We need a serial bus servo for the people who build small robot arms, grippers and humanoids. They already have brackets and horns for standard-size servos, but at shoulders and hips those servos run out of torque. I want a 40 kg cm one: 3.92 N·m at stall for a second or two, 0.98 N·m continuously (1 kg on a 100 mm arm), 270° a second unloaded on 7.4 V. It has to turn endlessly and know its absolute angle to 12 bits at power-up. Play at the horn should be about half a degree. Some grippers pull a rod from a 20 mm horn, so it must take that side load too.

It has to drop into the usual bracket: cut-out 40.5 x 20.5 mm, mounting holes on 48 x 10 mm for M4 screws. Keep it within 36 mm behind the bracket face and 17 mm in front, spline included, and under 100 g. Horns are the 25-tooth, 5.9 mm type with an M3 centre screw. Our leads end in three-pin 5264 plugs at 2.5 mm pitch, good for 3 A: ground, supply and one data line. Customers string three servos on one lead. It's all dry indoor use, and grease must not run out onto the robot.

Figure on 3,000 a year. I'd like it to cost us about $45 to build, and I don't want much money sunk in tooling. We have a general precision shop with sheet metal, moulding, milling, turning, gear cutting, grinding and board assembly, and outside firms for castings, forgings, sintered parts, heat treatment and plating. Catalogue parts are fine wherever they save us work.

**Design reasoning**

**What 40 kg cm means inside a 20 mm case**

The cut-out sets the body at 40 x 20 mm, which leaves 0.25 mm clearance on each side. With 1.1 mm walls the gears get 17.8 mm across. The hard cases are stall at 3.92 N·m, and stall with a rod on a 20 mm horn, which adds 3.92 / 0.02 = 196 N of side pull. Continuous work at 0.98 N·m is a quarter of that.

**Motor upright, gears above it**

A 17 mm motor is about the largest round one that fits between the walls. Laid along the case it would need a right-angle gear stage. Standing up, its 21 mm length fits behind the bracket and every shaft is parallel, so all gears are plain spurs. The output sits at the other end, with the electronics below it beside the motor.

I choose a brushed coreless motor. A brushless one would need a three-phase bridge and rotor sensing; this one needs one H-bridge chip and two wires, which serves the cost aim. It gives 16 mN·m at 4.25 A and 18,000 rpm at 7.4 V. For 270°/s, or 45 rpm, the reduction could be 18,000 / 45 = 400, but that would leave no speed for drag in the gears. I take 378, which needs only 45 x 378 = 17,010 rpm.

**Four stages on two gear axes**

Three stages would need about 7.2:1 each. A 9-tooth pinion then wants a 65-tooth wheel, 19.5 mm across at module 0.3, wider than the room. Four stages fit: 9:54, 12:45, 10:48 and 12:42, or 6 x 3.75 x 4.8 x 3.5 = 378. The first three are module 0.3 and the last is 0.4.

In a row, the shafts would span 37.7 mm between the end axes alone. So the first and third gears share one standing pin, 10.9 mm from the output. The second gear turns 8.7 mm beyond it, almost over the motor's shaft. Its wheel is a bell hanging over a tower, which puts its lower bush inside the wheel.

Stall needs 3.92 / (378 x 0.016) = 65% gear efficiency. I estimate 67 to 77%, so the margin is thin.

**Teeth, pins and play**

The last mesh carries 3.92 N·m / 7.89 mm base radius = 497 N. That calls for case-hardened 16MnCr5 and a 5 mm face. The motor pinion sees only 13 N and is cut from tempered 42CrMo4.

Each compound gear is a pinion whose shortened teeth key into a broached wheel. A hob can then run through every pinion, which it couldn't beside a wheel made in one piece. The second and third wheels are pressed on. The first is bonded, because a press would close its pinion's bore.

The shared pin is a bought 2 mm needle roller. The second pinion has a 2.61 mm root, so a 2 mm bore would leave 0.3 mm of wall; it runs on its own journals instead. Teeth in the last two stages are thinned by 0.008 mm, against 0.015 mm in the first two, because play near the output counts most.

**Holding the output shaft**

Plain bushes would take about 0.15 N·m in friction at stall (497 N x 0.1 x 3 mm), or 4%, more than the low efficiency estimate can spare. I use two 6 x 13 x 3.5 ball bearings, 9.8 mm apart. The lower one sits inside the output wheel, on a hollow post. A 15 mm bearing there would leave only 0.26 mm under the teeth.

At stall the lower bearing carries 497 x 7.75 / 9.8 = 393 N, against a static rating of 440 N. The spline runs out in a 5.1 mm groove inside the boss. Around the horn thread, shear there is 171 MPa at stall before any notch effect. That doesn't yet show the shaft is strong enough: the notch, a rod's bending and fatigue still have to be worked out.

**Absolute angle without a stop**

A potentiometer has a gap in its track, so it can't serve endless turning. A magnet hangs from the output gear through the hollow post, 0.95 mm above a 12-bit magnetic encoder chip, an AS5600, on a small sensor board. One step is 0.09°, read at the output itself.

**Case: milled in three pieces**

A zinc case would weigh about 95 g by itself, where aluminium takes roughly 39 g. Aluminium castings would need three dies, and every bearing and bush seat would still be machined. At 3,000 a year I mill 6061-T6 from bar and anodise it. The middle piece holds the motor and lower gear supports, the top has the ears and upper seats, and the bottom closes the electronics. Spigots with 0.02 mm play per side line them up. Four M2 x 32 screws clamp the stack, with 4.2 mm of thread in the bottom case.

**Power, data and heat**

Two bus sockets, one in each long wall, pass the lead on to the next servo. They lie flush, so the body still drops through the bracket. The control board holds the motor to 4.25 A. At stall the winding makes 4.25² x 0.91 = 16 W, so the controller cuts back after 2 s. A silicone pad takes some of the H-bridge's heat to the bottom case. Two short wires feed the motor and a pin header joins the boards. No cable crosses the joint.

**Putting it together and opening it again**

Bushes and the lower bearing go into the middle case. The first gear slides in sideways under the tower, and the pin drops through it. The motor enters from below and takes two screws. Shim, second gear, output gear and third gear follow from above with grease, then the top case. The sensor board, control board, motor plug and bottom case go on from below, and the long screws last. With the top case and the third gear off, the output gear lifts out by hand, magnet included, because its bearing rings slide.

**Check against the brief**

- Stall torque, 3.92 N·m: to be tested. It needs 65% efficiency. I estimate flank pressure near 2,350 MPa against a static limit of about 2,400, and up to 1,400 MPa in the centre pin. A short stall lowers neither, so the load spread along the teeth and the pin's strength must be calculated first.
- Continuous torque, 0.98 N·m: to be tested for heat and wear.
- Speed: to be tested. 18,000 / 378 = 47.6 rpm, or 286°/s, before drag in the gears. The spare 990 rpm is worth 7.4 x 990 / 18,000 = 0.41 V. Through about 1.2 ohm of winding, bridge and wires that drives 0.34 A, so the motor can overcome a little over 1 mN·m of drag and still reach 270°/s. The drag has to be measured.
- Endless turning: met, with no stop or cable at the output and an encoder that reads the full circle.
- 12-bit absolute angle: to be tested. The 4 mm magnet is small for the chip, so its field there and its centring must be measured.
- Play of half a degree: to be tested. My estimate is 0.5° on nominal sizes, with no margin. The tolerances of teeth, bores and centres need adding to it.
- Rod on a 20 mm horn: to be tested. The pull raises the lower bearing to about 496 N against 440 N, with the rod level with the middle of the spline; each millimetre higher adds 20 N. It is within rating up to just under 3.5 N·m. At full stall its static safety is 440 / 496 = 0.89; bearing makers accept about 0.5 for a ball bearing that stands still under load without shock. Repeated stalls against a rod must show that it doesn't turn rough or gain play.
- Bracket, horn and plug: met. The 40 x 20 mm body passes the 40.5 x 20.5 mm cut-out, 4.4 mm holes on 48 x 10 mm take M4, the spline has 25 teeth at 5.9 mm with an M3 thread, and the 3 A 5268 sockets take 5264 plugs.
- Depth: met, 32.7 mm of 36 behind the bracket face and 14.7 mm of 17 in front.
- Mass: met, 89 g against 100 g.
- Three servos on one 3 A lead: missed when one stalls. One servo alone at 7.4 V stays within 3 A, with about 2.9 A at stall. Below about 7.2 V the controller lowers the current limit to stay there, and the stall torque falls with it. Three servos at rated load draw 3 x 0.9 = 2.7 A, but one at full stall while the others work would exceed 3 A. So each controller caps its servo's draw at 3 / 3 = 1 A, unless the user sets it for a lead of its own. That is enough for rated load but not for full stall: 1 A at 7.4 V drives only about 2.5 A through the motor's 1.2 ohm circuit, which gives 3.92 x 2.5 / 4.25 = 2.3 N·m. Could a servo that must stall have its own lead?
- Grease: to be tested. There is no seal, only close seams, a 0.2 mm gap round the spline and wider gaps under the bus sockets. Any gap that lets grease out must get a seal.
- Cost of $45, and tooling: not costed. Parts, shop hours, hobs and broaches have yet to be priced. Milling without dies, the brushed motor and the bought pin, bearings and sockets serve it.

The model that follows can't give full stall torque in a string. I won't release it until that is settled, the open sums and prices are in, and the tests above are passed.

design.py (build123d, millimetres) builds the pieces and their assembly, and ends with product, the parts list, where each made piece names the folder of its shop programs. Its other words: bodies: what moves as one, the first standing still; joins: how the copies of a body hold; joints: a tree, each at 0 in the pose drawn; couples: gears, screws, belts and cables; cables: drawn only; order: each copy with the way it comes from, and how far; show: about six seconds of the product at work; yearly: how many are made in a year; spec: the ratings, loads, sizes and flows of such a product; drives: what moves each axis; tools: tool points with their payload. Part 1 of 2:

FILE: design.py
"""Standard-size serial bus servo, 40 kg cm: coreless motor, four steel spur stages, magnetic encoder, milled aluminium case."""
import math

from build123d import *


# Case outside; heights stand above the floor
CASE_L, CASE_W, CASE_R = 40, 20, 2
LOWER_SEAM, UPPER_SEAM, SHOULDER, COVER_TOP, BOSS_TOP = 11.5, 27, 41, 42.4, 43.05
EDGE, ROOT_R = 0.2, 0.38  # edge chamfer; radius at the foot of each step
COVER_W, COVER_END, COVER_R = 17.2, 15.2, 1.6
BOSS_D, BOSS_HOLE = 12.8, 6.3
EAR_SPAN, EAR_W, EAR_Z, EAR_T, EAR_R, EAR_BLEND, EAR_EDGE_FROM = 54.6, 18.2, 32.7, 2, 0.8, 2.5, 22.6
MOUNT_X, MOUNT_Y, MOUNT_D, MOUNT_SLOT, MOUNT_SLOT_R = 48, 10, 4.4, 3.1, 0.3  # standard servo mounting pattern, 48 x 10
SCREW_X, SCREW_Y = 36, 16
RECESS_R, RECESS_Z, RECESS_LIP_R = 2.1, 39.3, 0.8
NOTCH_X, NOTCH_W, NOTCH_H = -5.5, 10.2, 5.3

# Shafts
OUTPUT_X = -10
LAST_CENTRES, MIDDLE_CENTRES, FIRST_CENTRES = 10.9, 8.7, 9.4
CENTRE_X = OUTPUT_X + LAST_CENTRES
TOWER_X, MOTOR_X = CENTRE_X + MIDDLE_CENTRES, CENTRE_X + FIRST_CENTRES

# Case inside
WALL, FLOOR, ROOM_CORNER, ROOM_R = 1.1, 1.2, 4.6, 3.5
SPIGOT_PLAY, NOSE_PLAY, LEAD_IN = 0.02, 0.02, 0.3
CEILING, GEAR_CEILING, WHEEL_ROOM_D, PINION_ROOM_D = 38, 38.6, 15.1, 7
DECK_TOP, CHANNEL_W, WINDOW_TOP = 28.2, 16.7, 28.6
TOWER_D, TOWER_TOP = 7.8, 32.8
POST_SHOULDER_D, POST_HOLE = 7.4, 4.3
LIP_H, LIP_END, LUG_START, LUG_GAP = 1, -11.5, 13.5, 8
BAY_X0, BAY_X1, BAY_W, BAY_CORNER, BAY_R = -17.4, -0.4, 16, 3.5, 2.5
SENSOR_ROOM_L, SENSOR_ROOM_W = 16, 8
NOSE_ROOM_H, PINION_HOLE_D, PINION_HOLE_TOP = 1.2, 4, 28.9
BOARD_POST_D, BOARD_SCREW_X, BOARD_SCREW_Y = 3.4, 1.4, 6.7
REST_W, PEDESTAL_END = 5, -10

# Screws
CASE_SCREW_D, CASE_SCREW_PITCH, CASE_SCREW_L, CASE_HEAD_D, CASE_HEAD_H, CASE_SCREW_HOLE = 2, 0.4, 32, 3.2, 1.5, 2.2
CASE_TAP_DEPTH, CASE_DRILL_DEPTH = 5, 6.2
SMALL_SCREW_D, SMALL_SCREW_PITCH, SMALL_SCREW_L, SMALL_HEAD_D, SMALL_HEAD_H, SMALL_SCREW_HOLE = 1.6, 0.35, 4, 3, 1.6, 1.8  # ISO 4762 M1.6
SMALL_TAP_DEPTH, SMALL_DRILL_DEPTH, KEY_AF = 3.6, 4.4, 1.5
MOTOR_SCREW_CIRCLE, MOTOR_SCREW_ANGLE, MOTOR_SCREW_Z, MOTOR_HEAD_ROOM = 12.5, 55, 26, 3.3

# Gears as (module, teeth, profile shift, tip diameter, thinning of each tooth): 6 x 3.75 x 4.8 x 3.5 = 378 to 1
MOTOR_PINION, FIRST_WHEEL = (0.3, 9, 0.6, 3.55, 0.015), (0.3, 54, -0.76, 16.35, 0.015)
FIRST_PINION, SECOND_WHEEL = (0.3, 12, 0.75, 4.55, 0.015), (0.3, 45, -0.22, 13.95, 0.015)
SECOND_PINION, THIRD_WHEEL = (0.3, 10, 0.6, 3.9, 0.008), (0.3, 48, -0.6, 14.6, 0.008)
THIRD_PINION, OUTPUT_WHEEL = (0.4, 12, 0.6, 6.04, 0.008), (0.4, 42, -0.34, 17.3, 0.008)
PRESSURE_ANGLE = 20
FIRST_STUB_D, SECOND_STUB_D, THIRD_STUB_D = 4.1, 3.5, 5.5  # each pinion's shortened teeth key it into its wheel
STUB_PRESS, STUB_BOND, KEY_PLAY, KEY_RELIEF = 0.012, 0.03, 0.01, 0.4  # play on each flank of a wheel's keys, which end this part of the module above the stub's rounded root
THRUST_STEP, GEAR_LEAD, GEAR_EDGE = 0.1, 0.15, 0.1
FIRST_WHEEL_B, SECOND_WHEEL_B, THIRD_WHEEL_B, OUTPUT_WHEEL_B = 0.8, 1.2, 3, 5
FIRST_PINION_B, SECOND_PINION_B, THIRD_PINION_B, MOTOR_PINION_B = 1.55, 3.3, 5.25, 2.5
BELL_D, BELL_BORE, BELL_H, BELL_ROOF = 10.2, 8.4, 6.45, 1.7

# Centre pin, journals and bushes
PIN_D, PIN_L = 1.995, 15.8  # a needle roller, pushed into its bushes; it stands still, and the first and third gears turn on it
FIRST_BORE, THIRD_BORE = 2.03, 2.017  # reamed, and plugged while the teeth are hardened, since a bore this small can't be ground
JOURNAL_D, JOURNAL_L, JOURNAL_R = 1.988, 2.2, 0.15  # the second pinion is too slim to bore for a pin of 2 and turns on its own journals
BUSH_BORE, BUSH_CLOSING, BUSH_SEAT_D, BUSH_PRESS = 2, 0.007, 3.5, 0.016  # a loose bush is reamed larger by what the press closes it
BUSH_L, BUSH_FLANGE_D, BUSH_FLANGE_T, BUSH_SEAT_DEPTH = 2, 4.5, 0.3, 2.5
SHIM_D, SHIM_BORE, SHIM_T, END_PLAY = 3, 2.05, 0.1, 0.05  # the second wheel passes the shim on its way in

# Output shaft
SPLINE_TEETH, SPLINE_D, SPLINE_ROOT_D, SPLINE_LAND, SPLINE_TOP, SPLINE_EDGE = 25, 5.9, 5.3, 0.1, 47.4, 0.45  # 25T servo horn spline
GROOVE_D, GROOVE_R = 5.1, 0.5  # half-round groove inside the boss, where the slotting tool and its chips leave the spline
HORN_THREAD_D, HORN_THREAD_PITCH, HORN_THREAD_DEPTH, HORN_DRILL_DEPTH = 3, 0.5, 5, 6.2  # M3 horn screw
BEARING_BORE, BEARING_D, BEARING_W, RING_T = 6, 13, 3.5, 0.9  # both are 618/6, open, and run in the gears' grease
UPPER_BEARING_Z, OUTPUT_Z, NECK_D, NECK_R, SKIRT_D, SKIRT_H = 38.4, 29.9, 6.8, 0.3, 14.6, 1.2
RING_PRESS, RING_SLIP, RING_RELIEF, OUTPUT_PLAY = 0.008, 0.006, 0.2, 0.1  # each bearing's standing ring is pressed, and the output gear slides into its turning ring
CARRIER_D, STEM_BORE, STEM_PRESS, STEM_L, STEM_DEPTH = 3.8, 3, 0.012, 2.4, 3
MAGNET_D, MAGNET_BORE, MAGNET_T, MAGNET_Z, MAGNET_PLAY, MAGNET_PILOT_L = 4, 1, 2, 23.4, 0.03, 1.5  # it passes through the post, so the output gear lifts out with it

# Motor
MOTOR_D, MOTOR_L, MOTOR_FACE, MOTOR_PLAY = 17, 21, 24, 0.1
MOTOR_NOSE_D, MOTOR_NOSE_H, MOTOR_SHAFT_D, MOTOR_SHAFT_L = 6, 1, 1.5, 4.5
MOTOR_FLAT, MOTOR_BOND = 0.15, 0.02  # the flat on the shaft drives the pinion, and its end stops it
MOTOR_OHMS, MOTOR_AMPS, VOLTS = 0.91, 4.25, 7.4  # the controller holds the motor to this current
MOTOR_SHELL_T, MOTOR_PLATE_T, MOTOR_CAP_T, MOTOR_TAG_X, MOTOR_TAG_Y, MOTOR_TAG_H = 0.9, 2.8, 2.5, -3.5, 2.5, 1.2
MOTOR_TUBE_D, MOTOR_CORE_D, MOTOR_CORE_L, COIL_D, COIL_T, COMMUTATOR_D = 4.5, 12.6, 12.5, 14.7, 0.8, 3

# Electronics
BOARD_T, BOARD_GAP, BOARD_END, BOARD_R = 1, 0.25, 3.4, 0.6
SENSOR_TOP, SENSOR_X0, SENSOR_X1, SENSOR_W, SENSOR_SCREW_Y = 20.7, -14.6, -1.6, 15.6, 5.7
DRIVER_X, DRIVER_L, DRIVER_W, DRIVER_H = -13.6, 5, 4.4, 1.2  # H-bridge in HTSSOP-16
DRIVER_SPAN, DRIVER_PITCH, DRIVER_LEAD_W, DRIVER_LEAD_H = 6.4, 0.65, 0.25, 0.3
ENCODER_L, ENCODER_W, ENCODER_H = 4.9, 3.9, 1.75  # magnetic encoder in SOIC-8
ENCODER_SPAN, ENCODER_PITCH, ENCODER_LEAD_W, ENCODER_LEAD_H = 6, 1.27, 0.4, 0.3
PAD_L, PAD_W, PAD_T, PAD_R, PAD_SQUEEZE = 6, 6, 1, 0.5, 0.15
HEADER_PITCH, HEADER_DEPTH, HEADER_H, HEADER_WALL, HEADER_FLOOR, HEADER_BACK, PLUG_PRESS = 1.2, 4.5, 1.55, 0.6, 0.25, 0.9, 0.04
MOTOR_HEADER_X, MOTOR_WAYS, MOTOR_WIRE_D = -6.2, 2, 0.9
STACK_X, STACK_PITCH, STACK_W, STACK_BAR, STACK_PIN, STACK_GRIP = -12.9, 1.27, 3.4, 2.5, 0.4, 0.02  # board-to-board header and socket, 2 x 2
STACK_SOCKET_H, STACK_DEPTH, STACK_ENTRY, STACK_GAP, STACK_MOUTH = 4.3, 4, 3, 0.3, 1.1

# Bus socket: 5268 right-angle header for a 5264 plug, three pins at 2.5
SOCKET_W, SOCKET_H, SOCKET_L, SOCKET_KEY, SOCKET_PLAY, SOCKET_LIFT = 9.9, 4.9, 7.9, 1.2, 0.05, 0.2
SOCKET_WALL, SOCKET_DEPTH, SOCKET_BACK, SOCKET_CORNER, SOCKET_LEAD = 0.7, 4.9, 1, 0.8, 0.3
SLIT_Z, SLIT_W, LATCH_FROM, LATCH_H = 2.2, 0.2, 1.5, 1.7
CONTACT_PITCH, CONTACT_D, CONTACT_Z, CONTACT_TIP, CONTACT_SETBACK, CONTACT_TAIL, CONTACT_HOLE = 2.5, 0.7, 3.3, 0.9, 6.6, 2.2, 0.85

# Places that follow from the sizes
BOARD_TOP = LOWER_SEAM - SOCKET_PLAY - SOCKET_H
BOARD_Z, SENSOR_Z = BOARD_TOP - BOARD_T, SENSOR_TOP - BOARD_T
PEDESTAL_TOP = BOARD_Z - DRIVER_H - PAD_T + PAD_SQUEEZE
SOCKET_Y = CASE_W / 2  # the sockets lie flush with the walls
LOWER_BEARING_Z, RELIEF_D = WINDOW_TOP, BEARING_D - 2 * RING_T  # a shoulder relieved to this diameter touches the outer ring only
UPPER_SEAT_D, POST_D = BEARING_D - RING_PRESS, BEARING_BORE + RING_PRESS  # N7 and m5
LOWER_SEAT_D, OUTPUT_JOURNAL_D = BEARING_D + RING_SLIP, BEARING_BORE - RING_SLIP  # H6 and g5
POST_TOP, PIN_Z = LOWER_BEARING_Z + BEARING_W - RING_RELIEF, UPPER_SEAM - BUSH_SEAT_DEPTH
FIRST_Z, SECOND_Z = UPPER_SEAM + BUSH_FLANGE_T, TOWER_TOP + BUSH_FLANGE_T
FIRST_STUB_L, SECOND_STUB_L, THIRD_STUB_L = (THRUST_STEP + face for face in (FIRST_WHEEL_B, BELL_ROOF, THIRD_WHEEL_B))
SHIM_Z = FIRST_Z + FIRST_STUB_L + FIRST_PINION_B + END_PLAY
THIRD_Z = SHIM_Z + SHIM_T
RECESS_DEPTH, NECK_TOP, JOURNAL_TOP = (z - OUTPUT_Z for z in (LOWER_BEARING_Z + BEARING_W, UPPER_BEARING_Z - OUTPUT_PLAY, UPPER_BEARING_Z + BEARING_W))
CARRIER_L = OUTPUT_Z + RECESS_DEPTH + RING_RELIEF - MAGNET_Z - MAGNET_T
CASE_SCREWS = [(x * SCREW_X / 2, y * SCREW_Y / 2) for x, y in ((-1, -1), (1, -1), (1, 1), (-1, 1))]
MOTOR_HOLES = [(MOTOR_SCREW_CIRCLE / 2 * math.cos(a), MOTOR_SCREW_CIRCLE / 2 * math.sin(a)) for a in (-math.radians(MOTOR_SCREW_ANGLE), math.radians(MOTOR_SCREW_ANGLE))]
MOTOR_SCREWS = [(MOTOR_X + x, y) for x, y in MOTOR_HOLES]
BOARD_SCREWS = [(BOARD_SCREW_X, y * BOARD_SCREW_Y) for y in (-1, 1)]
SENSOR_SCREWS = [(OUTPUT_X, y * SENSOR_SCREW_Y) for y in (-1, 1)]
CONTACTS = [(k - 1) * CONTACT_PITCH for k in range(3)]
UP, DOWN = (Align.CENTER, Align.CENTER, Align.MIN), (Align.CENTER, Align.CENTER, Align.MAX)


def level(z):
    return Plane.XY.offset(z)


def edges_at(shape, z):
    return shape.edges().filter_by(lambda e: all(abs((e @ t).Z - z) < 1e-5 for t in (0, 0.5, 1)))


def rim(shape, z, x, y, d):
    """The circle of diameter d about (x, y) at height z."""
    return edges_at(shape, z).filter_by(GeomType.CIRCLE).filter_by(lambda e: abs(e.radius - d / 2) < 1e-4 and (e.arc_center - Vector(x, y, z)).length < 1e-4)


def polar(r, angle):
    return r * math.cos(angle), r * math.sin(angle)


def root_d(gear):
    module, teeth, shift, *_ = gear
    return module * (teeth - 2.5 + 2 * shift)


def meshed(turn, gear, mate):
    """The turn of a mate on the +X side that puts its gap on the gear's tooth."""
    return (180 + (180 - turn * gear[1]) / mate[1]) % (360 / mate[1])


# Outlines


def case_outline():
    with BuildSketch(mode=Mode.PRIVATE) as outline:
        RectangleRounded(CASE_L, CASE_W, CASE_R)
    return outline.sketch


def room_outline(inset=0):
    """The pocket of the top and bottom cases; its corners are cut off to leave metal round the screws."""
    with BuildSketch(mode=Mode.PRIVATE) as outline:
        Rectangle(CASE_L - 2 * (WALL + inset), CASE_W - 2 * (WALL + inset))
        chamfer(outline.vertices(), ROOM_CORNER - inset * (2 - math.sqrt(2)))
        fillet(outline.vertices(), ROOM_R - inset)
    return outline.sketch


def ear_blank_outline():
    with BuildSketch(mode=Mode.PRIVATE) as outline:
        RectangleRounded(CASE_L, CASE_W, CASE_R)
        RectangleRounded(EAR_SPAN, EAR_W, EAR_R)
        fillet(outline.vertices().filter_by(lambda v: abs(abs(v.Y) - EAR_W / 2) < 1e-5 and abs(v.X) < CASE_L / 2), EAR_BLEND)
    return outline.sketch


def ear_outline():
    """The case with both ears; each hole opens to the tip through a slot."""
    with BuildSketch(mode=Mode.PRIVATE) as outline:
        add(ear_blank_outline())
        with GridLocations(MOUNT_X, MOUNT_Y, 2, 2):
            Circle(MOUNT_D / 2, mode=Mode.SUBTRACT)
        with GridLocations(EAR_SPAN, MOUNT_Y, 2, 2):
            Rectangle(EAR_SPAN - MOUNT_X, MOUNT_SLOT, mode=Mode.SUBTRACT)
        fillet(outline.vertices().filter_by(lambda v: abs(abs(abs(v.Y) - MOUNT_Y / 2) - MOUNT_SLOT / 2) < 1e-5), MOUNT_SLOT_R)
    return outline.sketch


def shoulder_outline():
    """The top of the case, with a recess for a screw head at each corner."""
    with BuildSketch(mode=Mode.PRIVATE) as outline:
        Rectangle(CASE_L, CASE_W)
        with GridLocations(CASE_L + 2, CASE_W + 2, 2, 2):
            RectangleRounded(CASE_L + 2 - SCREW_X + 2 * RECESS_R, CASE_W + 2 - SCREW_Y + 2 * RECESS_R, RECESS_R, mode=Mode.SUBTRACT)
        fillet(outline.vertices().filter_by(lambda v: abs(v.X) > CASE_L / 2 - 1e-5 or abs(v.Y) > CASE_W / 2 - 1e-5), RECESS_LIP_R)
    return outline.sketch


def cover_outline():
    with BuildSketch(mode=Mode.PRIVATE) as outline:
        with Locations((OUTPUT_X, 0)):
            Circle(COVER_W / 2)
            Rectangle(COVER_END - OUTPUT_X, COVER_W, align=(Align.MIN, Align.CENTER))
        fillet(outline.vertices().group_by(Axis.X)[-1], COVER_R)
    return outline.sketch


def deck_outline():
    """The spigot that locates the top case, parted by the channel through which the first wheel slides in."""
    with BuildSketch(mode=Mode.PRIVATE) as outline:
        add(room_outline(SPIGOT_PLAY))
        with Locations((CENTRE_X, 0)):
            Rectangle(CHANNEL_W, CASE_W, mode=Mode.SUBTRACT)
    return outline.sketch


def lip_outline():
    """The lip and two lugs that locate the bottom case, before the bay and the motor bore are cut through them."""
    with BuildSketch(mode=Mode.PRIVATE) as outline:
        add(room_outline(SPIGOT_PLAY))
        with Locations((LIP_END, 0)):
            Rectangle(LUG_START - LIP_END, CASE_W, align=(Align.MIN, Align.CENTER), mode=Mode.SUBTRACT)
        Rectangle(CASE_L, LUG_GAP, align=(Align.MIN, Align.CENTER), mode=Mode.SUBTRACT)
    return outline.sketch


def rest_outline():
    """The ledge on which the control board's far end bears."""
    with BuildSketch(mode=Mode.PRIVATE) as outline:
        with Locations((-CASE_L / 2 + WALL + SPIGOT_PLAY, 0)):
            Rectangle(BAY_X0 + CASE_L / 2 - WALL - SPIGOT_PLAY, REST_W, align=(Align.MIN, Align.CENTER))
        fillet(outline.vertices(), BOARD_R)
    return outline.sketch


def bay_outline():
    """The electronics bay of the middle case."""
    with BuildSketch(mode=Mode.PRIVATE) as outline:
        with Locations((BAY_X0, 0)):
            Rectangle(BAY_X1 - BAY_X0, BAY_W, align=(Align.MIN, Align.CENTER))
        chamfer(outline.vertices().group_by(Axis.X)[0], BAY_CORNER)
        fillet(outline.vertices(), BAY_R)
    return outline.sketch


def sensor_room_outline():
    with BuildSketch(mode=Mode.PRIVATE) as outline:
        with Locations(((BAY_X0 + BAY_X1) / 2, 0)):
            RectangleRounded(SENSOR_ROOM_L, SENSOR_ROOM_W, BAY_R)
    return outline.sketch


def floor_outline():
    """The deep part of the bottom case's pocket; the rest is a step that carries the thermal pad."""
    with BuildSketch(mode=Mode.PRIVATE) as outline:
        add(room_outline())
        with Locations((PEDESTAL_END, 0)):
            Rectangle(CASE_L, CASE_W, align=(Align.MAX, Align.CENTER), mode=Mode.SUBTRACT)
        fillet(outline.vertices().group_by(Axis.X)[0], ROOM_R)
    return outline.sketch


def spline_points():
    """Straight-sided serrations, counter-clockwise from the first tooth on +X."""
    pitch, land = 2 * math.pi / SPLINE_TEETH, SPLINE_LAND / SPLINE_D
    tooth = ((SPLINE_D, -land), (SPLINE_D, land), (SPLINE_ROOT_D, pitch / 2 - land), (SPLINE_ROOT_D, pitch / 2 + land))
    return [polar(d / 2, k * pitch + angle) for k in range(SPLINE_TEETH) for d, angle in tooth]


def gear_outline(gear, tip_d=None, root_play=0, flank_play=0):
    """Involute teeth, the first on +X; tip_d shortens them, and the plays widen them to a hole that takes them."""
    module, teeth, shift, full_d, thinning = gear
    alpha, pitch = math.radians(PRESSURE_ANGLE), 2 * math.pi / teeth
    base, root, tip = module * teeth / 2 * math.cos(alpha), root_d(gear) / 2 + root_play, (tip_d or full_d) / 2
    start = max(base, root)

    def half(r):
        roll = math.acos(min(base / r, 1))
        return (math.pi / 2 + 2 * shift * math.tan(alpha) - thinning / module) / teeth + flank_play / base + math.tan(alpha) - alpha - math.tan(roll) + roll

    flank = [start + (tip - start) * (k / 5) ** 1.5 for k in range(6)]
    edges = []
    for at in (k * pitch for k in range(teeth)):
        for side in (-1, 1):
            edges.append(Edge.make_spline([Vector(polar(r, at + side * half(r))) for r in flank]))
            if start > root:
                edges.append(Edge.make_line(polar(root, at + side * half(start)), polar(start, at + side * half(start))))
        edges.append(Edge.make_three_point_arc(*(polar(tip, at + t * half(tip)) for t in (-1, 0, 1))))
        edges.append(Edge.make_three_point_arc(*(polar(root, at + t) for t in (half(start), pitch / 2, pitch - half(start)))))
    face = Face(Wire(edges))
    return face if face.normal_at().Z > 0 else -face


def keyed_hole(pinion, stub_d):
    """The broached hole of a wheel, tight on the tips of its pinion's shortened teeth; the thin first pinion is bonded, as a press would close its bore."""
    fit = STUB_BOND if pinion == FIRST_PINION else -STUB_PRESS
    return gear_outline(pinion, stub_d + fit, KEY_RELIEF * pinion[0], KEY_PLAY)


def motor_shaft_outline(play=0):
    """The shaft's end, with its flat toward +X."""
    with BuildSketch(mode=Mode.PRIVATE) as outline:
        Circle((MOTOR_SHAFT_D + play) / 2)
        with Locations(((MOTOR_SHAFT_D + play) / 2 - MOTOR_FLAT, 0)):
            Rectangle(MOTOR_SHAFT_D, MOTOR_SHAFT_D, align=(Align.MIN, Align.CENTER), mode=Mode.SUBTRACT)
    return outline.sketch


# Case


def make_top_case():
    ear_top, bearing_top = EAR_Z + EAR_T, UPPER_BEARING_Z + BEARING_W
    with BuildPart() as root:  # the radius between each ear and the end wall
        with BuildSketch(level(EAR_Z)):
            Rectangle(EAR_SPAN, 2 * CASE_W)
        extrude(amount=EAR_T)
        extrude(level(ear_top) * case_outline(), EAR_T)
        fillet(edges_at(root, ear_top).filter_by(lambda e: abs(e.center().X) < CASE_L / 2 + 1 and abs(e.center().Y) < CASE_W), ROOT_R)
        extrude(level(EAR_Z) * ear_outline(), 2 * EAR_T, mode=Mode.INTERSECT)
        Box(2 * EAR_EDGE_FROM, 2 * CASE_W, 2 * BOSS_TOP, mode=Mode.INTERSECT)
        with GridLocations(MOUNT_X, MOUNT_Y, 2, 2):
            Cylinder(MOUNT_D / 2 + 2 * EDGE, BOSS_TOP, align=UP, mode=Mode.SUBTRACT)
    with BuildPart() as crown:  # shoulder, raised gear cover and round boss
        extrude(level(RECESS_Z) * shoulder_outline(), SHOULDER - RECESS_Z)
        chamfer(edges_at(crown, SHOULDER), EDGE)
        extrude(level(SHOULDER) * cover_outline(), COVER_TOP - SHOULDER)
        chamfer(edges_at(crown, COVER_TOP), EDGE)
        fillet(crown.faces().filter_by(Plane.XY).filter_by(lambda f: abs(f.center().Z - SHOULDER) < 1e-5)[0].inner_wires()[0].edges(), ROOT_R)
        with Locations((OUTPUT_X, 0, COVER_TOP)):
            Cylinder(BOSS_D / 2, BOSS_TOP - COVER_TOP, align=UP)
        chamfer(edges_at(crown, BOSS_TOP), EDGE)
        fillet(rim(crown, COVER_TOP, OUTPUT_X, 0, BOSS_D), ROOT_R)
    with BuildPart() as case:
        extrude(level(EAR_Z) * ear_outline(), EAR_T)
        chamfer(edges_at(case, ear_top), EDGE)
        add(root.part)
        extrude(level(UPPER_SEAM) * case_outline(), RECESS_Z - UPPER_SEAM)
        add(crown.part)
        extrude(level(UPPER_SEAM) * room_outline(), CEILING - UPPER_SEAM, mode=Mode.SUBTRACT)  # gear pocket
        with Locations((CENTRE_X, 0, CEILING)):
            Cylinder(WHEEL_ROOM_D / 2, GEAR_CEILING - CEILING, align=UP, mode=Mode.SUBTRACT)
        with Locations((TOWER_X, 0, CEILING)):
            Cylinder(PINION_ROOM_D / 2, GEAR_CEILING - CEILING, align=UP, mode=Mode.SUBTRACT)
        with Locations((CENTRE_X, 0, GEAR_CEILING), (TOWER_X, 0, GEAR_CEILING)):
            Cylinder(BUSH_SEAT_D / 2, BUSH_SEAT_DEPTH, align=UP, mode=Mode.SUBTRACT)
        with Locations((OUTPUT_X, 0, CEILING)):
            Cylinder(UPPER_SEAT_D / 2, bearing_top - CEILING, align=UP, mode=Mode.SUBTRACT)
            Cylinder(RELIEF_D / 2, bearing_top + RING_RELIEF - CEILING, align=UP, mode=Mode.SUBTRACT)
            Cylinder(BOSS_HOLE / 2, BOSS_TOP - CEILING, align=UP, mode=Mode.SUBTRACT)
            Cone(UPPER_SEAT_D / 2 + LEAD_IN, UPPER_SEAT_D / 2, LEAD_IN, align=UP, mode=Mode.SUBTRACT)
        with Locations(level(RECESS_Z)), Locations(*CASE_SCREWS):
            Hole(CASE_SCREW_HOLE / 2)
    return case.part


def make_middle_case():
    with BuildPart() as case:
        extrude(level(UPPER_SEAM) * deck_outline(), DECK_TOP - UPPER_SEAM)  # gear deck
        chamfer(edges_at(case, DECK_TOP).filter_by(lambda e: e.length < CHANNEL_W), LEAD_IN)
        extrude(level(LOWER_SEAM) * case_outline(), UPPER_SEAM - LOWER_SEAM)
        with Locations((OUTPUT_X, 0, DECK_TOP)):  # hollow post for the lower bearing
            Cylinder(POST_SHOULDER_D / 2, LOWER_BEARING_Z - DECK_TOP, align=UP)
            Cylinder(POST_D / 2, POST_TOP - DECK_TOP, align=UP)
        chamfer(edges_at(case, POST_TOP), LEAD_IN)
        with BuildSketch(level(DECK_TOP)):  # tower for the second gear's lower bush, open toward the first wheel
            with Locations((TOWER_X, 0)):
                Circle(TOWER_D / 2)
        extrude(amount=TOWER_TOP - DECK_TOP)
        with Locations((CENTRE_X, 0, UPPER_SEAM)):
            Box(CHANNEL_W, CASE_W, WINDOW_TOP - UPPER_SEAM, align=UP, mode=Mode.SUBTRACT)
        with Locations((CENTRE_X, 0, UPPER_SEAM), (TOWER_X, 0, TOWER_TOP)):
            Cylinder(BUSH_SEAT_D / 2, BUSH_SEAT_DEPTH, align=DOWN, mode=Mode.SUBTRACT)
        extrude(level(LOWER_SEAM) * lip_outline(), -LIP_H)
        extrude(level(LOWER_SEAM) * rest_outline(), BOARD_TOP - LOWER_SEAM)
        with Locations(level(LOWER_SEAM)), Locations(*BOARD_SCREWS):
            Cylinder(BOARD_POST_D / 2, LOWER_SEAM - BOARD_TOP, align=DOWN)
        extrude(level(BOARD_TOP) * bay_outline(), SENSOR_TOP - BOARD_TOP, mode=Mode.SUBTRACT)
        extrude(level(SENSOR_TOP) * sensor_room_outline(), MOTOR_FACE - SENSOR_TOP, mode=Mode.SUBTRACT)
        with Locations((OUTPUT_X, 0, MOTOR_FACE)):
            Cylinder(POST_HOLE / 2, POST_TOP - MOTOR_FACE, align=UP, mode=Mode.SUBTRACT)
        with Locations((MOTOR_X, 0, MOTOR_FACE)):  # motor chamber
            Cylinder((MOTOR_D + MOTOR_PLAY) / 2, MOTOR_FACE - BOARD_TOP, align=DOWN, mode=Mode.SUBTRACT)
            Cylinder(MOTOR_NOSE_D / 2 + NOSE_PLAY, NOSE_ROOM_H, align=UP, mode=Mode.SUBTRACT)
            Cylinder(PINION_HOLE_D / 2, PINION_HOLE_TOP - MOTOR_FACE, align=UP, mode=Mode.SUBTRACT)
        with Locations(level(DECK_TOP)), Locations(*MOTOR_SCREWS):
            CounterBoreHole(SMALL_SCREW_HOLE / 2, MOTOR_HEAD_ROOM / 2, DECK_TOP - MOTOR_SCREW_Z, DECK_TOP - MOTOR_FACE)
        with Locations(level(BOARD_TOP)), Locations(*BOARD_SCREWS):
            Cylinder(SMALL_SCREW_D / 2, SMALL_TAP_DEPTH, align=UP, mode=Mode.SUBTRACT)
            Cylinder((SMALL_SCREW_D - SMALL_SCREW_PITCH) / 2, SMALL_DRILL_DEPTH, align=UP, mode=Mode.SUBTRACT)
        with Locations(level(DECK_TOP)), Locations(*SENSOR_SCREWS):  # drilled and tapped through from the deck
            CounterBoreHole(SMALL_SCREW_D / 2, SMALL_SCREW_HOLE / 2, DECK_TOP - SENSOR_TOP - SMALL_TAP_DEPTH, DECK_TOP - SENSOR_TOP)
        with Locations(level(UPPER_SEAM)), Locations(*CASE_SCREWS):
            Hole(CASE_SCREW_HOLE / 2, UPPER_SEAM - LOWER_SEAM)
    return case.part


def make_bottom_case():
    with BuildPart() as case:
        extrude(case_outline(), LOWER_SEAM)
        chamfer(edges_at(case, 0), EDGE)
        extrude(level(LOWER_SEAM) * room_outline(), PEDESTAL_TOP - LOWER_SEAM, mode=Mode.SUBTRACT)
        chamfer(case.faces().sort_by(Axis.Z)[-1].inner_wires()[0].edges(), LEAD_IN)
        extrude(level(PEDESTAL_TOP) * floor_outline(), FLOOR - PEDESTAL_TOP, mode=Mode.SUBTRACT)
        with Locations((NOTCH_X, 0, LOWER_SEAM)):  # a notch in each long wall
            Box(NOTCH_W, CASE_W, NOTCH_H, align=DOWN, mode=Mode.SUBTRACT)
        with Locations(level(LOWER_SEAM)), Locations(*CASE_SCREWS):
            Hole(CASE_SCREW_D / 2, CASE_TAP_DEPTH)
            Hole((CASE_SCREW_D - CASE_SCREW_PITCH) / 2, CASE_DRILL_DEPTH)
    return case.part


# Gear train


def make_output_gear():
    """The wheel's underside lies on z = 0; its skirt and recess take the lower bearing."""
    top, groove = SPLINE_TOP - OUTPUT_Z, JOURNAL_TOP + GROOVE_R
    with BuildPart() as spline:
        with BuildSketch(level(groove)):
            Polygon(*spline_points(), align=None)
        extrude(amount=top - groove)
        with Locations((0, 0, top)):
            Cone(SPLINE_D / 2 - SPLINE_EDGE + top - JOURNAL_TOP, SPLINE_D / 2 - SPLINE_EDGE, top - JOURNAL_TOP, align=DOWN, mode=Mode.INTERSECT)
    with BuildPart() as gear:
        Cylinder(OUTPUT_JOURNAL_D / 2, JOURNAL_TOP, align=UP)
        chamfer(edges_at(gear, JOURNAL_TOP), EDGE)
        Cylinder(OUTPUT_JOURNAL_D / 2 - EDGE, groove, align=UP)
        Cylinder(NECK_D / 2, NECK_TOP, align=UP)
        extrude(gear_outline(OUTPUT_WHEEL), OUTPUT_WHEEL_B)
        fillet(rim(gear, OUTPUT_WHEEL_B, 0, 0, NECK_D), NECK_R)
        Cylinder(SKIRT_D / 2, SKIRT_H, align=DOWN)
        add(spline.part)
        with Locations((0, 0, groove)):
            Torus(GROOVE_D / 2 + GROOVE_R, GROOVE_R, mode=Mode.SUBTRACT)
        with Locations((0, 0, -SKIRT_H)):
            Cylinder(LOWER_SEAT_D / 2, SKIRT_H + RECESS_DEPTH, align=UP, mode=Mode.SUBTRACT)
            Cone(LOWER_SEAT_D / 2 + LEAD_IN, LOWER_SEAT_D / 2, LEAD_IN, align=UP, mode=Mode.SUBTRACT)
        Cylinder(RELIEF_D / 2, RECESS_DEPTH + RING_RELIEF, align=UP, mode=Mode.SUBTRACT)
        with Locations((0, 0, RECESS_DEPTH + RING_RELIEF)):
            Cylinder(STEM_BORE / 2, STEM_DEPTH, align=UP, mode=Mode.SUBTRACT)
            Cone(STEM_BORE / 2 + GEAR_LEAD, STEM_BORE / 2, GEAR_LEAD, align=UP, mode=Mode.SUBTRACT)
        with Locations((0, 0, top)):
            Hole((HORN_THREAD_D - HORN_THREAD_PITCH) / 2, HORN_DRILL_DEPTH)
            CounterSinkHole(HORN_THREAD_D / 2, HORN_THREAD_D / 2 + EDGE, HORN_THREAD_DEPTH, 90)
    return gear.part


def pinion_teeth(gear, face, stub_d, stub_l):
    """Shortened teeth from z = 0, then the working teeth; the step between them stops the wheel."""
    with BuildPart() as part:
        extrude(gear_outline(gear), stub_l + face)
        with BuildSketch(Plane.XZ):
            Polygon((stub_d / 2 - GEAR_LEAD, 0), (stub_d, 0), (stub_d, stub_l), (stub_d / 2, stub_l), (stub_d / 2, GEAR_LEAD), align=None)
        revolve(axis=Axis.Z, mode=Mode.SUBTRACT)
    return part.part


def bored_pinion(gear, face, stub_d, stub_l, bore):
    """It turns on the centre pin."""
    with BuildPart() as part:
        add(pinion_teeth(gear, face, stub_d, stub_l))
        Hole(bore / 2)
        chamfer(rim(part, 0, 0, 0, bore) + rim(part, stub_l + face, 0, 0, bore), GEAR_EDGE)
    return part.part


def wheel(gear, face, mate, stub_d):
    with BuildPart() as part:
        extrude(gear_outline(gear), face)
        extrude(keyed_hole(mate, stub_d), face, mode=Mode.SUBTRACT)
    return part.part


def make_first_pinion():
    """The upper tooth ends are chamfered, as they run close under the output wheel's tips."""
    length, end_r = FIRST_STUB_L + FIRST_PINION_B, FIRST_PINION[3] / 2 - LEAD_IN
    with BuildPart() as part:
        add(bored_pinion(FIRST_PINION, FIRST_PINION_B, FIRST_STUB_D, FIRST_STUB_L, FIRST_BORE))
        Cone(end_r + length, end_r, length, align=UP, mode=Mode.INTERSECT)
    return part.part


def make_second_pinion():
    length = SECOND_STUB_L + SECOND_PINION_B
    with BuildPart() as part:
        with Locations((0, 0, -JOURNAL_L)):
            Cylinder(JOURNAL_D / 2, length + 2 * JOURNAL_L, align=UP)
        chamfer(part.edges().filter_by(GeomType.CIRCLE), EDGE)
        add(pinion_teeth(SECOND_PINION, SECOND_PINION_B, SECOND_STUB_D, SECOND_STUB_L))
        fillet(rim(part, 0, 0, 0, JOURNAL_D) + rim(part, length, 0, 0, JOURNAL_D), JOURNAL_R)
    return part.part


def make_third_pinion():
    return bored_pinion(THIRD_PINION, THIRD_PINION_B, THIRD_STUB_D, THIRD_STUB_L, THIRD_BORE)


def make_first_wheel():
    return wheel(FIRST_WHEEL, FIRST_WHEEL_B, FIRST_PINION, FIRST_STUB_D)


def make_third_wheel():
    return wheel(THIRD_WHEEL, THIRD_WHEEL_B, THIRD_PINION, THIRD_STUB_D)


def make_second_wheel():
    """A bell that hangs over the deck's tower."""
    with BuildPart() as bell:
        extrude(gear_outline(SECOND_WHEEL), SECOND_WHEEL_B)
        Cylinder(BELL_D / 2, BELL_H, align=UP)
        chamfer(edges_at(bell, BELL_H), LEAD_IN)
        Cylinder(BELL_BORE / 2, BELL_H - BELL_ROOF, align=UP, mode=Mode.SUBTRACT)
        extrude(keyed_hole(SECOND_PINION, SECOND_STUB_D), BELL_H, mode=Mode.SUBTRACT)
    return bell.part


def make_motor_pinion():
    """The tooth ends are chamfered, as they slide into mesh under the tower."""
    end_r = MOTOR_PINION[3] / 2 - LEAD_IN
    with BuildPart() as part:
        extrude(gear_outline(MOTOR_PINION), MOTOR_PINION_B)
        Cone(end_r + MOTOR_PINION_B, end_r, MOTOR_PINION_B, align=UP, mode=Mode.INTERSECT)
        extrude(motor_shaft_outline(MOTOR_BOND), MOTOR_PINION_B, mode=Mode.SUBTRACT)
    return part.part


def make_pin_bush():
    """The flange stands on z = 0 and is a gear's thrust face; the bore is as it is once pressed in."""
    with BuildPart() as bush:
        Cylinder((BUSH_SEAT_D + BUSH_PRESS) / 2, BUSH_L, align=DOWN)
        chamfer(edges_at(bush, -BUSH_L), EDGE)
        Cylinder(BUSH_FLANGE_D / 2, BUSH_FLANGE_T, align=UP)
        with Locations((0, 0, BUSH_FLANGE_T)):
            CounterSinkHole(BUSH_BORE / 2, BUSH_BORE / 2 + JOURNAL_R, counter_sink_angle=90)
    return bush.part


def make_magnet_carrier():
    """The magnet's seat lies on z = 0 and takes the ram before the magnet is on; the upper shoulder stops on the output gear."""
    with BuildPart() as carrier:
        Cylinder((STEM_BORE + STEM_PRESS) / 2, CARRIER_L + STEM_L, align=UP)
        chamfer(edges_at(carrier, CARRIER_L + STEM_L), EDGE)
        Cylinder(CARRIER_D / 2, CARRIER_L, align=UP)
        Cylinder((MAGNET_BORE - MAGNET_PLAY) / 2, MAGNET_PILOT_L, align=DOWN)
        chamfer(edges_at(carrier, -MAGNET_PILOT_L), GEAR_LEAD)
    return carrier.part


# Boards and pad


def control_board_outline():
    with BuildSketch(mode=Mode.PRIVATE) as outline:
        add(room_outline(BOARD_GAP))
        with Locations((BOARD_END, 0)):
            Rectangle(CASE_L, CASE_W, align=(Align.MIN, Align.CENTER), mode=Mode.SUBTRACT)
        with Locations((MOTOR_X, 0)):
            Circle(MOTOR_D / 2 + BOARD_GAP, mode=Mode.SUBTRACT)
        fillet(outline.vertices().group_by(Axis.X)[-1], BOARD_R)
    return outline.sketch


def sensor_board_outline():
    with BuildSketch(mode=Mode.PRIVATE) as outline:
        with Locations(((SENSOR_X0 + SENSOR_X1) / 2, 0)):
            RectangleRounded(SENSOR_X1 - SENSOR_X0, SENSOR_W, BAY_R)
    return outline.sketch


def make_control_board():
    with BuildPart() as board:
        extrude(control_board_outline(), BOARD_T)
        with Locations(*BOARD_SCREWS):
            Hole(SMALL_SCREW_HOLE / 2)
        with Locations((NOTCH_X, 0)), GridLocations(CONTACT_PITCH, 2 * (SOCKET_Y - CONTACT_SETBACK), len(CONTACTS), 2):
            Hole(CONTACT_HOLE / 2)
    return board.part


def make_sensor_board():
    with BuildPart() as board:
        extrude(sensor_board_outline(), BOARD_T)
        with Locations(*SENSOR_SCREWS):
            Hole(SMALL_SCREW_HOLE / 2)
    return board.part


def make_thermal_pad():
    with BuildPart() as pad:
        with BuildSketch():
            RectangleRounded(PAD_L, PAD_W, PAD_R)
        extrude(amount=PAD_T)
    return pad.part


# Bought parts


def cap_screw(d, length, head_d, head_h, crown_r):
    with BuildPart() as screw:
        Cylinder(d / 2, length, align=DOWN)
        chamfer(edges_at(screw, -length), 0.12 * d)
        Cylinder(head_d / 2, head_h, align=UP)
        fillet(edges_at(screw, head_h), crown_r)
        with BuildSketch(level(head_h)):
            RegularPolygon(KEY_AF / 2, 6, major_radius=False)
        extrude(amount=-0.55 * head_h, mode=Mode.SUBTRACT)
    return screw.part


def make_case_screw():
    return cap_screw(CASE_SCREW_D, CASE_SCREW_L, CASE_HEAD_D, CASE_HEAD_H, 0.45)


def make_small_screw():
    return cap_screw(SMALL_SCREW_D, SMALL_SCREW_L, SMALL_HEAD_D, SMALL_HEAD_H, 0.15)


def make_shim():
    with BuildPart() as shim:
        Cylinder(SHIM_D / 2, SHIM_T, align=UP)
        Hole(SHIM_BORE / 2)
    return shim.part


def make_centre_pin():
    with BuildPart() as pin:
        Cylinder(PIN_D / 2, PIN_L, align=UP)
        chamfer(pin.edges().filter_by(GeomType.CIRCLE), EDGE)
    return pin.part


def make_magnet():
    with BuildPart() as magnet:
        Cylinder(MAGNET_D / 2, MAGNET_T, align=UP)
        chamfer(magnet.edges().filter_by(GeomType.CIRCLE), 0.15)
        Hole(MAGNET_BORE / 2)
    return magnet.part


def inner_ring():
    with BuildPart() as ring:
        Cylinder(BEARING_BORE / 2 + RING_T, BEARING_W, align=UP)
        Hole(BEARING_BORE / 2)
    return ring.part


def outer_ring():
    with BuildPart() as ring:
        Cylinder(BEARING_D / 2, BEARING_W, align=UP)
        chamfer(ring.edges().filter_by(GeomType.CIRCLE), 0.15)
        Hole(BEARING_BORE / 2 + RING_T + 0.05)
        with Locations((0, 0, 0), (0, 0, BEARING_W)):
            Cylinder(RELIEF_D / 2, 0.3, mode=Mode.SUBTRACT)
    return ring.part


def make_upper_inner_ring():
    return inner_ring()


def make_upper_outer_ring():
    return outer_ring()


def make_lower_inner_ring():
    return inner_ring()


def make_lower_outer_ring():
    return outer_ring()


def make_motor_stator():
    """Steel shell and front plate, with the magnet on its bearing tube; the front face lies on z = 0."""
    with BuildPart() as stator:
        Cylinder(MOTOR_D / 2, MOTOR_L, align=DOWN)
        chamfer(edges_at(stator, 0), LEAD_IN)
        Cylinder(MOTOR_NOSE_D / 2, MOTOR_NOSE_H, align=UP)
        chamfer(edges_at(stator, MOTOR_NOSE_H), EDGE)
        with Locations((0, 0, -MOTOR_PLATE_T)):
            Cylinder(MOTOR_D / 2 - MOTOR_SHELL_T, MOTOR_L, align=DOWN, mode=Mode.SUBTRACT)
            Cylinder(MOTOR_TUBE_D / 2, MOTOR_CORE_L, align=DOWN)
        with Locations((0, 0, -MOTOR_PLATE_T - MOTOR_CORE_L)):
            Cylinder(MOTOR_CORE_D / 2, MOTOR_CORE_L - 1, align=UP)
        Hole(MOTOR_SHAFT_D / 2 + 0.03)
        with Locations(*MOTOR_HOLES):
            Hole(SMALL_SCREW_D / 2, MOTOR_PLATE_T)
    return stator.part


def make_motor_rotor():
    """Shaft, cup winding and commutator."""
    hub = -MOTOR_PLATE_T - MOTOR_CORE_L - 0.3
    with BuildPart() as rotor:
        with Locations((0, 0, hub - 1)):
            Cylinder(COIL_D / 2, MOTOR_CORE_L + 0.5, align=UP)
            Cylinder(COMMUTATOR_D / 2, MOTOR_L - 1 + hub - 1, align=DOWN)
        with Locations((0, 0, hub)):
            Cylinder(COIL_D / 2 - COIL_T, MOTOR_CORE_L, align=UP, mode=Mode.SUBTRACT)
            Cylinder(MOTOR_SHAFT_D / 2, MOTOR_SHAFT_L - MOTOR_PINION_B - hub, align=UP)
        extrude(level(MOTOR_SHAFT_L) * motor_shaft_outline(), -MOTOR_PINION_B)
        chamfer(edges_at(rotor, MOTOR_SHAFT_L), GEAR_EDGE)
    return rotor.part


def make_motor_brush_cap():
    with BuildPart() as cap:
        with Locations((0, 0, -MOTOR_L)):
            Cylinder(MOTOR_D / 2 - MOTOR_SHELL_T, MOTOR_CAP_T, align=UP)
            with Locations((MOTOR_TAG_X, -MOTOR_TAG_Y), (MOTOR_TAG_X, MOTOR_TAG_Y)):
                Box(0.3, 1.6, MOTOR_TAG_H, align=DOWN)  # solder tags
        with Locations((0, 0, -MOTOR_L + 0.8)):
            Cylinder(COMMUTATOR_D / 2 + 0.1, MOTOR_CAP_T, align=UP, mode=Mode.SUBTRACT)
    return cap.part


def make_bus_socket():
    """The mouth lies in y = 0 and faces -Y; the underside lies on the board."""
    front = Plane.XZ
    with BuildPart() as socket:
        with BuildSketch(front) as shroud:
            Rectangle(SOCKET_W, SOCKET_H, align=(Align.CENTER, Align.MIN))
            chamfer(shroud.vertices().group_by(Axis.Y)[-1].sort_by(Axis.X)[0], SOCKET_KEY)
        extrude(amount=-SOCKET_L)
        with BuildSketch(front) as mouth:
            with Locations((0, SOCKET_H / 2)):
                Rectangle(SOCKET_W - 2 * SOCKET_WALL, SOCKET_H - 2 * SOCKET_WALL)
            chamfer(mouth.vertices().group_by(Axis.Y)[-1], SOCKET_CORNER)
        extrude(amount=-SOCKET_DEPTH, mode=Mode.SUBTRACT)
        chamfer(socket.faces().sort_by(Axis.Y)[0].inner_wires()[0].edges(), SOCKET_LEAD)
        with Locations((0, 0, SLIT_Z)):  # slit cheeks with a window for the plug's catches
            Box(SOCKET_W, 2 * SOCKET_DEPTH, SLIT_W, mode=Mode.SUBTRACT)
            with BuildSketch(Plane.YZ):
                with Locations((0, SLIT_Z)):
                    RegularPolygon(SOCKET_LEAD + SLIT_W / 2, 4)
                with Locations((LATCH_FROM, SLIT_Z)):
                    Rectangle(SOCKET_DEPTH - LATCH_FROM, LATCH_H, align=(Align.MIN, Align.CENTER))
        extrude(amount=SOCKET_W, both=True, mode=Mode.SUBTRACT)
        Box(SOCKET_W, SOCKET_DEPTH, SOCKET_LIFT, align=(Align.CENTER, Align.MIN, Align.MIN), mode=Mode.SUBTRACT)  # the shroud stands clear of the board
        with Locations((0, SOCKET_DEPTH + SOCKET_BACK, 0)):
            Box(SOCKET_W - 2 * SOCKET_WALL, SOCKET_L, SOCKET_H, align=(Align.CENTER, Align.MIN, Align.MIN), mode=Mode.SUBTRACT)
        with BuildSketch(front):
            with Locations(*((x, CONTACT_Z) for x in CONTACTS)):
                Circle(CONTACT_D / 2)
        extrude(amount=-SOCKET_L, mode=Mode.SUBTRACT)
    return socket.part


def make_bus_contact():
    with BuildPart() as contact:
        with BuildLine(Plane.YZ) as path:
            FilletPolyline((CONTACT_TIP, CONTACT_Z), (CONTACT_SETBACK, CONTACT_Z), (CONTACT_SETBACK, -CONTACT_TAIL), radius=0.6)
        with BuildSketch(Plane.XZ.offset(-CONTACT_TIP)):
            with Locations((0, CONTACT_Z)):
                Circle(CONTACT_D / 2)
        sweep(path=path.line)
        chamfer(contact.faces().sort_by(Axis.Y)[0].edges(), 0.12)
    return contact.part


def make_motor_driver():
    """It hangs under the board."""
    with BuildPart() as chip:
        Box(DRIVER_L, DRIVER_W, DRIVER_H, align=DOWN)
        with GridLocations(DRIVER_PITCH, 0, 8, 1):
            Box(DRIVER_LEAD_W, DRIVER_SPAN, DRIVER_LEAD_H, align=DOWN)
    return chip.part


def make_encoder():
    """It stands on the sensor board, under the magnet."""
    with BuildPart() as chip:
        Box(ENCODER_L, ENCODER_W, ENCODER_H, align=UP)
        with GridLocations(ENCODER_PITCH, 0, 4, 1):
            Box(ENCODER_LEAD_W, ENCODER_SPAN, ENCODER_LEAD_H, align=UP)
    return chip.part


def plug_outline(press=0):
    """Wires leave toward +X; a rib on one side keys the plug."""
    with BuildSketch(mode=Mode.PRIVATE) as outline:
        with Locations((HEADER_BACK / 2, 0)):
            Rectangle(HEADER_DEPTH - HEADER_BACK, MOTOR_WAYS * HEADER_PITCH + HEADER_WALL + press)
        with Locations((0, (MOTOR_WAYS * HEADER_PITCH + HEADER_WALL) / 2)):
            Rectangle(HEADER_BACK, HEADER_WALL)
    return outline.sketch


def make_motor_header():
    with BuildPart() as part:
        Box(HEADER_DEPTH, MOTOR_WAYS * HEADER_PITCH + 3 * HEADER_WALL, HEADER_H, align=UP)
        extrude(level(HEADER_FLOOR) * plug_outline(), HEADER_H, mode=Mode.SUBTRACT)
    return part.part


def make_motor_plug():
    with BuildPart() as part:
        extrude(level(HEADER_FLOOR) * plug_outline(PLUG_PRESS), HEADER_H - HEADER_FLOOR)
    return part.part

def make_sensor_header():
    """Four long pins in two bars; it hangs under the sensor board."""
    reach = SENSOR_Z - BOARD_TOP - STACK_SOCKET_H
    with BuildPart() as part:
        with GridLocations(STACK_PITCH, STACK_PITCH, 2, 2):
            Box(STACK_PIN, STACK_PIN, reach + STACK_ENTRY, align=DOWN)
        chamfer(edges_at(part, -reach - STACK_ENTRY), STACK_PIN / 4)
        with Locations((0, 0, 0), (0, 0, STACK_GAP + STACK_BAR - reach)):
            Box(2 * STACK_PITCH, STACK_W, STACK_BAR, align=DOWN)
    return part.part


def make_sensor_socket():
    """Its contact springs grip each pin on two sides."""
    with BuildPart() as part:
        Box(2 * STACK_PITCH, STACK_W, STACK_SOCKET_H, align=UP)
        with Locations(level(STACK_SOCKET_H)), GridLocations(STACK_PITCH, STACK_PITCH, 2, 2):
            Box(1.5 * STACK_PIN, STACK_PIN - STACK_GRIP, STACK_DEPTH, align=DOWN, mode=Mode.SUBTRACT)
            Cone(STACK_PIN / 4, STACK_MOUTH / 2, STACK_MOUTH / 2, align=DOWN, mode=Mode.SUBTRACT)  # lead-in
    return part.part


THIRD_TURN = meshed(0, OUTPUT_WHEEL, THIRD_PINION)
SECOND_TURN = meshed(THIRD_TURN, THIRD_WHEEL, SECOND_PINION)
FIRST_TURN = meshed(SECOND_TURN + 180, SECOND_WHEEL, FIRST_PINION) + 180
MOTOR_TURN = meshed(FIRST_TURN, FIRST_WHEEL, MOTOR_PINION)

if __name__ == "__main__":
    bush, case_screw, small_screw = make_pin_bush(), make_case_screw(), make_small_screw()
    socket, contact = make_bus_socket(), make_bus_contact()
    over = Rot(180, 0, 0)
    motor = Pos(MOTOR_X, 0, MOTOR_FACE)
    rotor = motor * Rot(0, 0, MOTOR_TURN)
    first = Pos(CENTRE_X, 0, FIRST_Z) * Rot(0, 0, FIRST_TURN)
    second = Pos(TOWER_X, 0, SECOND_Z) * Rot(0, 0, SECOND_TURN)
    third = Pos(CENTRE_X, 0, THIRD_Z + THIRD_PINION_B) * Rot(0, 0, THIRD_TURN)
    sockets = [Pos(NOTCH_X, 0, BOARD_TOP) * Rot(0, 0, turn) * Pos(0, -SOCKET_Y, 0) for turn in (0, 180)]
    motor_lead = Pos(MOTOR_HEADER_X, 0, BOARD_Z) * over
    assembly = Compound(children=[
        Pos() * make_middle_case(),  # Middle case-1
        Pos() * make_top_case(),  # Top case-1
        Pos() * make_bottom_case(),  # Bottom case-1
        *[Pos(x, y, RECESS_Z) * case_screw for x, y in CASE_SCREWS],  # Case screw
        Pos(OUTPUT_X, 0, OUTPUT_Z) * make_output_gear(),  # Output gear-1
        Pos(OUTPUT_X, 0, UPPER_BEARING_Z) * make_upper_outer_ring(),  # Upper outer ring-1
        Pos(OUTPUT_X, 0, UPPER_BEARING_Z) * make_upper_inner_ring(),  # Upper inner ring-1
        Pos(OUTPUT_X, 0, LOWER_BEARING_Z) * make_lower_outer_ring(),  # Lower outer ring-1
        Pos(OUTPUT_X, 0, LOWER_BEARING_Z) * make_lower_inner_ring(),  # Lower inner ring-1
        Pos(OUTPUT_X, 0, MAGNET_Z + MAGNET_T) * make_magnet_carrier(),  # Magnet carrier-1
        Pos(OUTPUT_X, 0, MAGNET_Z) * make_magnet(),  # Magnet-1
        first * make_first_pinion(),  # First pinion-1
        first * Pos(0, 0, THRUST_STEP) * make_first_wheel(),  # First wheel-1
        second * make_second_pinion(),  # Second pinion-1
        second * Pos(0, 0, SECOND_STUB_L - BELL_H) * make_second_wheel(),  # Second wheel-1
        third * Pos(0, 0, THIRD_STUB_L) * over * make_third_pinion(),  # Third pinion-1
        third * make_third_wheel(),  # Third wheel-1
        Pos(CENTRE_X, 0, PIN_Z) * make_centre_pin(),  # Centre pin-1
        Pos(CENTRE_X, 0, SHIM_Z) * make_shim(),  # Shim-1
        Pos(CENTRE_X, 0, UPPER_SEAM) * bush,  # Pin bush-1
        Pos(TOWER_X, 0, TOWER_TOP) * bush,  # Pin bush-2
        Pos(CENTRE_X, 0, GEAR_CEILING) * over * bush,  # Pin bush-3
        Pos(TOWER_X, 0, GEAR_CEILING) * over * bush,  # Pin bush-4
        motor * make_motor_stator(),  # Motor stator-1
        rotor * make_motor_rotor(),  # Motor rotor-1
        motor * make_motor_brush_cap(),  # Motor brush cap-1
        rotor * Pos(0, 0, MOTOR_SHAFT_L - MOTOR_PINION_B) * make_motor_pinion(),  # Motor pinion-1
        *[Pos(x, y, MOTOR_SCREW_Z) * small_screw for x, y in MOTOR_SCREWS],  # Small screw
        *[Pos(x, y, SENSOR_Z) * over * small_screw for x, y in SENSOR_SCREWS],  # Small screw
        *[Pos(x, y, BOARD_Z) * over * small_screw for x, y in BOARD_SCREWS],  # Small screw
        Pos(0, 0, SENSOR_Z) * make_sensor_board(),  # Sensor board-1
        Pos(STACK_X, 0, SENSOR_Z) * make_sensor_header(),  # Sensor header-1
        Pos(OUTPUT_X, 0, SENSOR_TOP) * make_encoder(),  # Encoder-1
        Pos(STACK_X, 0, BOARD_TOP) * make_sensor_socket(),  # Sensor socket-1
        Pos(0, 0, BOARD_Z) * make_control_board(),  # Control board-1
        *[place * socket for place in sockets],  # Bus socket
        *[place * Pos(x, 0, 0) * contact for place in sockets for x in CONTACTS],  # Bus contact
        motor_lead * make_motor_header(),  # Motor header-1
        motor_lead * make_motor_plug(),  # Motor plug-1
        Pos(DRIVER_X, 0, BOARD_Z) * make_motor_driver(),  # Motor driver-1
        Pos(DRIVER_X, 0, PEDESTAL_TOP) * make_thermal_pad(),  # Thermal pad-1
    ])

Z, ABOVE, BELOW = [0, 0, 1], [0, 0, 1], [0, 0, -1]
MOTOR_UNIT = f"coreless brushed DC motor 17 x 21, shaft 1.5 with flat, {VOLTS} V, 18000 rpm, {MOTOR_OHMS} ohm, 16 mNm at {MOTOR_AMPS} A"
BEARING_UNIT = "ball bearing 618/6 (L-1360), open, 6 x 13 x 3.5, static rating 440 N"
SOCKET_UNIT = "right-angle wire-to-board connector 5268, 3 pins, 2.5 pitch, 3 A"
GEAR_STEEL, ALLOY_STEEL, CASE_ALLOY = "case-hardening steel 16MnCr5", "alloy steel 42CrMo4", "aluminium 6061-T6"


def tapped(d, pitch, x, y, z0, z1, male=False):
    return {"male": male, "d": d, "pitch": pitch, "from": [x, y, z0], "to": [x, y, z1]}


def gear_piece(folder, material=GEAR_STEEL):
    return {"folder": folder, "material": material, "finish": "steel"}


def stage(follows, drive, pinion_gear, wheel_gear, between):
    return {"follows": follows, "drive": drive, "ratio": -wheel_gear[1] / pinion_gear[1], "between": between}


def motor_wire(side):
    z, tag_z = BOARD_Z - HEADER_H / 2 - 0.1, MOTOR_FACE - MOTOR_L - 0.7
    return {"d": MOTOR_WIRE_D, "finish": "red plastic" if side > 0 else "black plastic", "through": [
        ["case", [MOTOR_HEADER_X + HEADER_DEPTH / 2, side * HEADER_PITCH / 2, z], [1, 0, 0]],
        ["case", [MOTOR_X - MOTOR_D / 2 + 0.6, side * 1.6, tag_z], [1, side * 0.3, 0]],
        ["case", [MOTOR_X + MOTOR_TAG_X - 0.15, side * MOTOR_TAG_Y, tag_z], [1, 0, 0]]]}


product = {
    "name": "Serial bus servo, 40 kg cm",
    "yearly": 3000,
    "pieces": {
        "Top case": {"folder": "top_case", "material": CASE_ALLOY, "finish": "#17191e anodised aluminium"},
        "Middle case": {"folder": "middle_case", "material": CASE_ALLOY, "finish": "#d81f35 anodised aluminium"},
        "Bottom case": {"folder": "bottom_case", "material": CASE_ALLOY, "finish": "#17191e anodised aluminium"},
        "Output gear": gear_piece("output_gear"),
        "First wheel": gear_piece("first_wheel"),
        "First pinion": gear_piece("first_pinion"),
        "Second wheel": gear_piece("second_wheel"),
        "Second pinion": gear_piece("second_pinion"),
        "Third wheel": gear_piece("third_wheel"),
        "Third pinion": gear_piece("third_pinion"),
        "Motor pinion": gear_piece("motor_pinion", ALLOY_STEEL),
        "Pin bush": {"folder": "pin_bush", "material": "phosphor bronze", "finish": "bronze"},
        "Magnet carrier": {"folder": "magnet_carrier", "material": "brass C360", "finish": "brass"},
        "Control board": {"folder": "control_board", "material": "FR4", "finish": "green plastic"},
        "Sensor board": {"folder": "sensor_board", "material": "FR4", "finish": "green plastic"},
        "Thermal pad": {"folder": "thermal_pad", "material": "silicone", "finish": "grey rubber"},
        "Case screw": {"bought": "socket cap screw M2 x 32, small head 3.2", "material": "steel", "finish": "blackened steel", "grams": 0.8,
                       "threads": [tapped(CASE_SCREW_D, CASE_SCREW_PITCH, 0, 0, 0, -CASE_SCREW_L, True)]},
        "Small screw": {"bought": "ISO4762 M1.6x4"},
        "Centre pin": {"bought": "needle roller 2 x 15.8, DIN 5402, hardened 60 HRC, ground, sorted -0.004 to -0.006", "material": "bearing steel 100Cr6", "finish": "ground steel", "grams": 0.39},
        "Shim": {"bought": "shim washer 2 x 3 x 0.1", "material": "spring steel", "finish": "steel", "grams": 0.003},
        "Upper outer ring": {"bought": BEARING_UNIT, "material": "bearing steel", "finish": "ground steel", "grams": 1.4},
        "Upper inner ring": {"bought": BEARING_UNIT, "material": "bearing steel", "finish": "ground steel", "grams": 0.5},
        "Lower outer ring": {"bought": BEARING_UNIT, "material": "bearing steel", "finish": "ground steel", "grams": 1.4},
        "Lower inner ring": {"bought": BEARING_UNIT, "material": "bearing steel", "finish": "ground steel", "grams": 0.5},
        "Magnet": {"bought": "ring magnet 4 x 1 x 2, magnetised across, neodymium", "material": "neodymium", "finish": "nickel", "grams": 0.18},
        "Motor stator": {"bought": MOTOR_UNIT, "material": "steel", "finish": "nickel", "grams": 20,
                         "threads": [tapped(SMALL_SCREW_D, SMALL_SCREW_PITCH, x, y, 0, -MOTOR_PLATE_T) for x, y in MOTOR_HOLES]},
        "Motor rotor": {"bought": MOTOR_UNIT, "material": "steel and copper", "finish": "copper", "grams": 3.3},
        "Motor brush cap": {"bought": MOTOR_UNIT, "material": "PBT-GF30", "finish": "black plastic", "grams": 0.7},
        "Bus socket": {"bought": SOCKET_UNIT, "material": "PA6", "finish": "#ebe9d2 plastic", "grams": 0.17},
        "Bus contact": {"bought": SOCKET_UNIT, "material": "brass", "finish": "tin", "grams": 0.035},
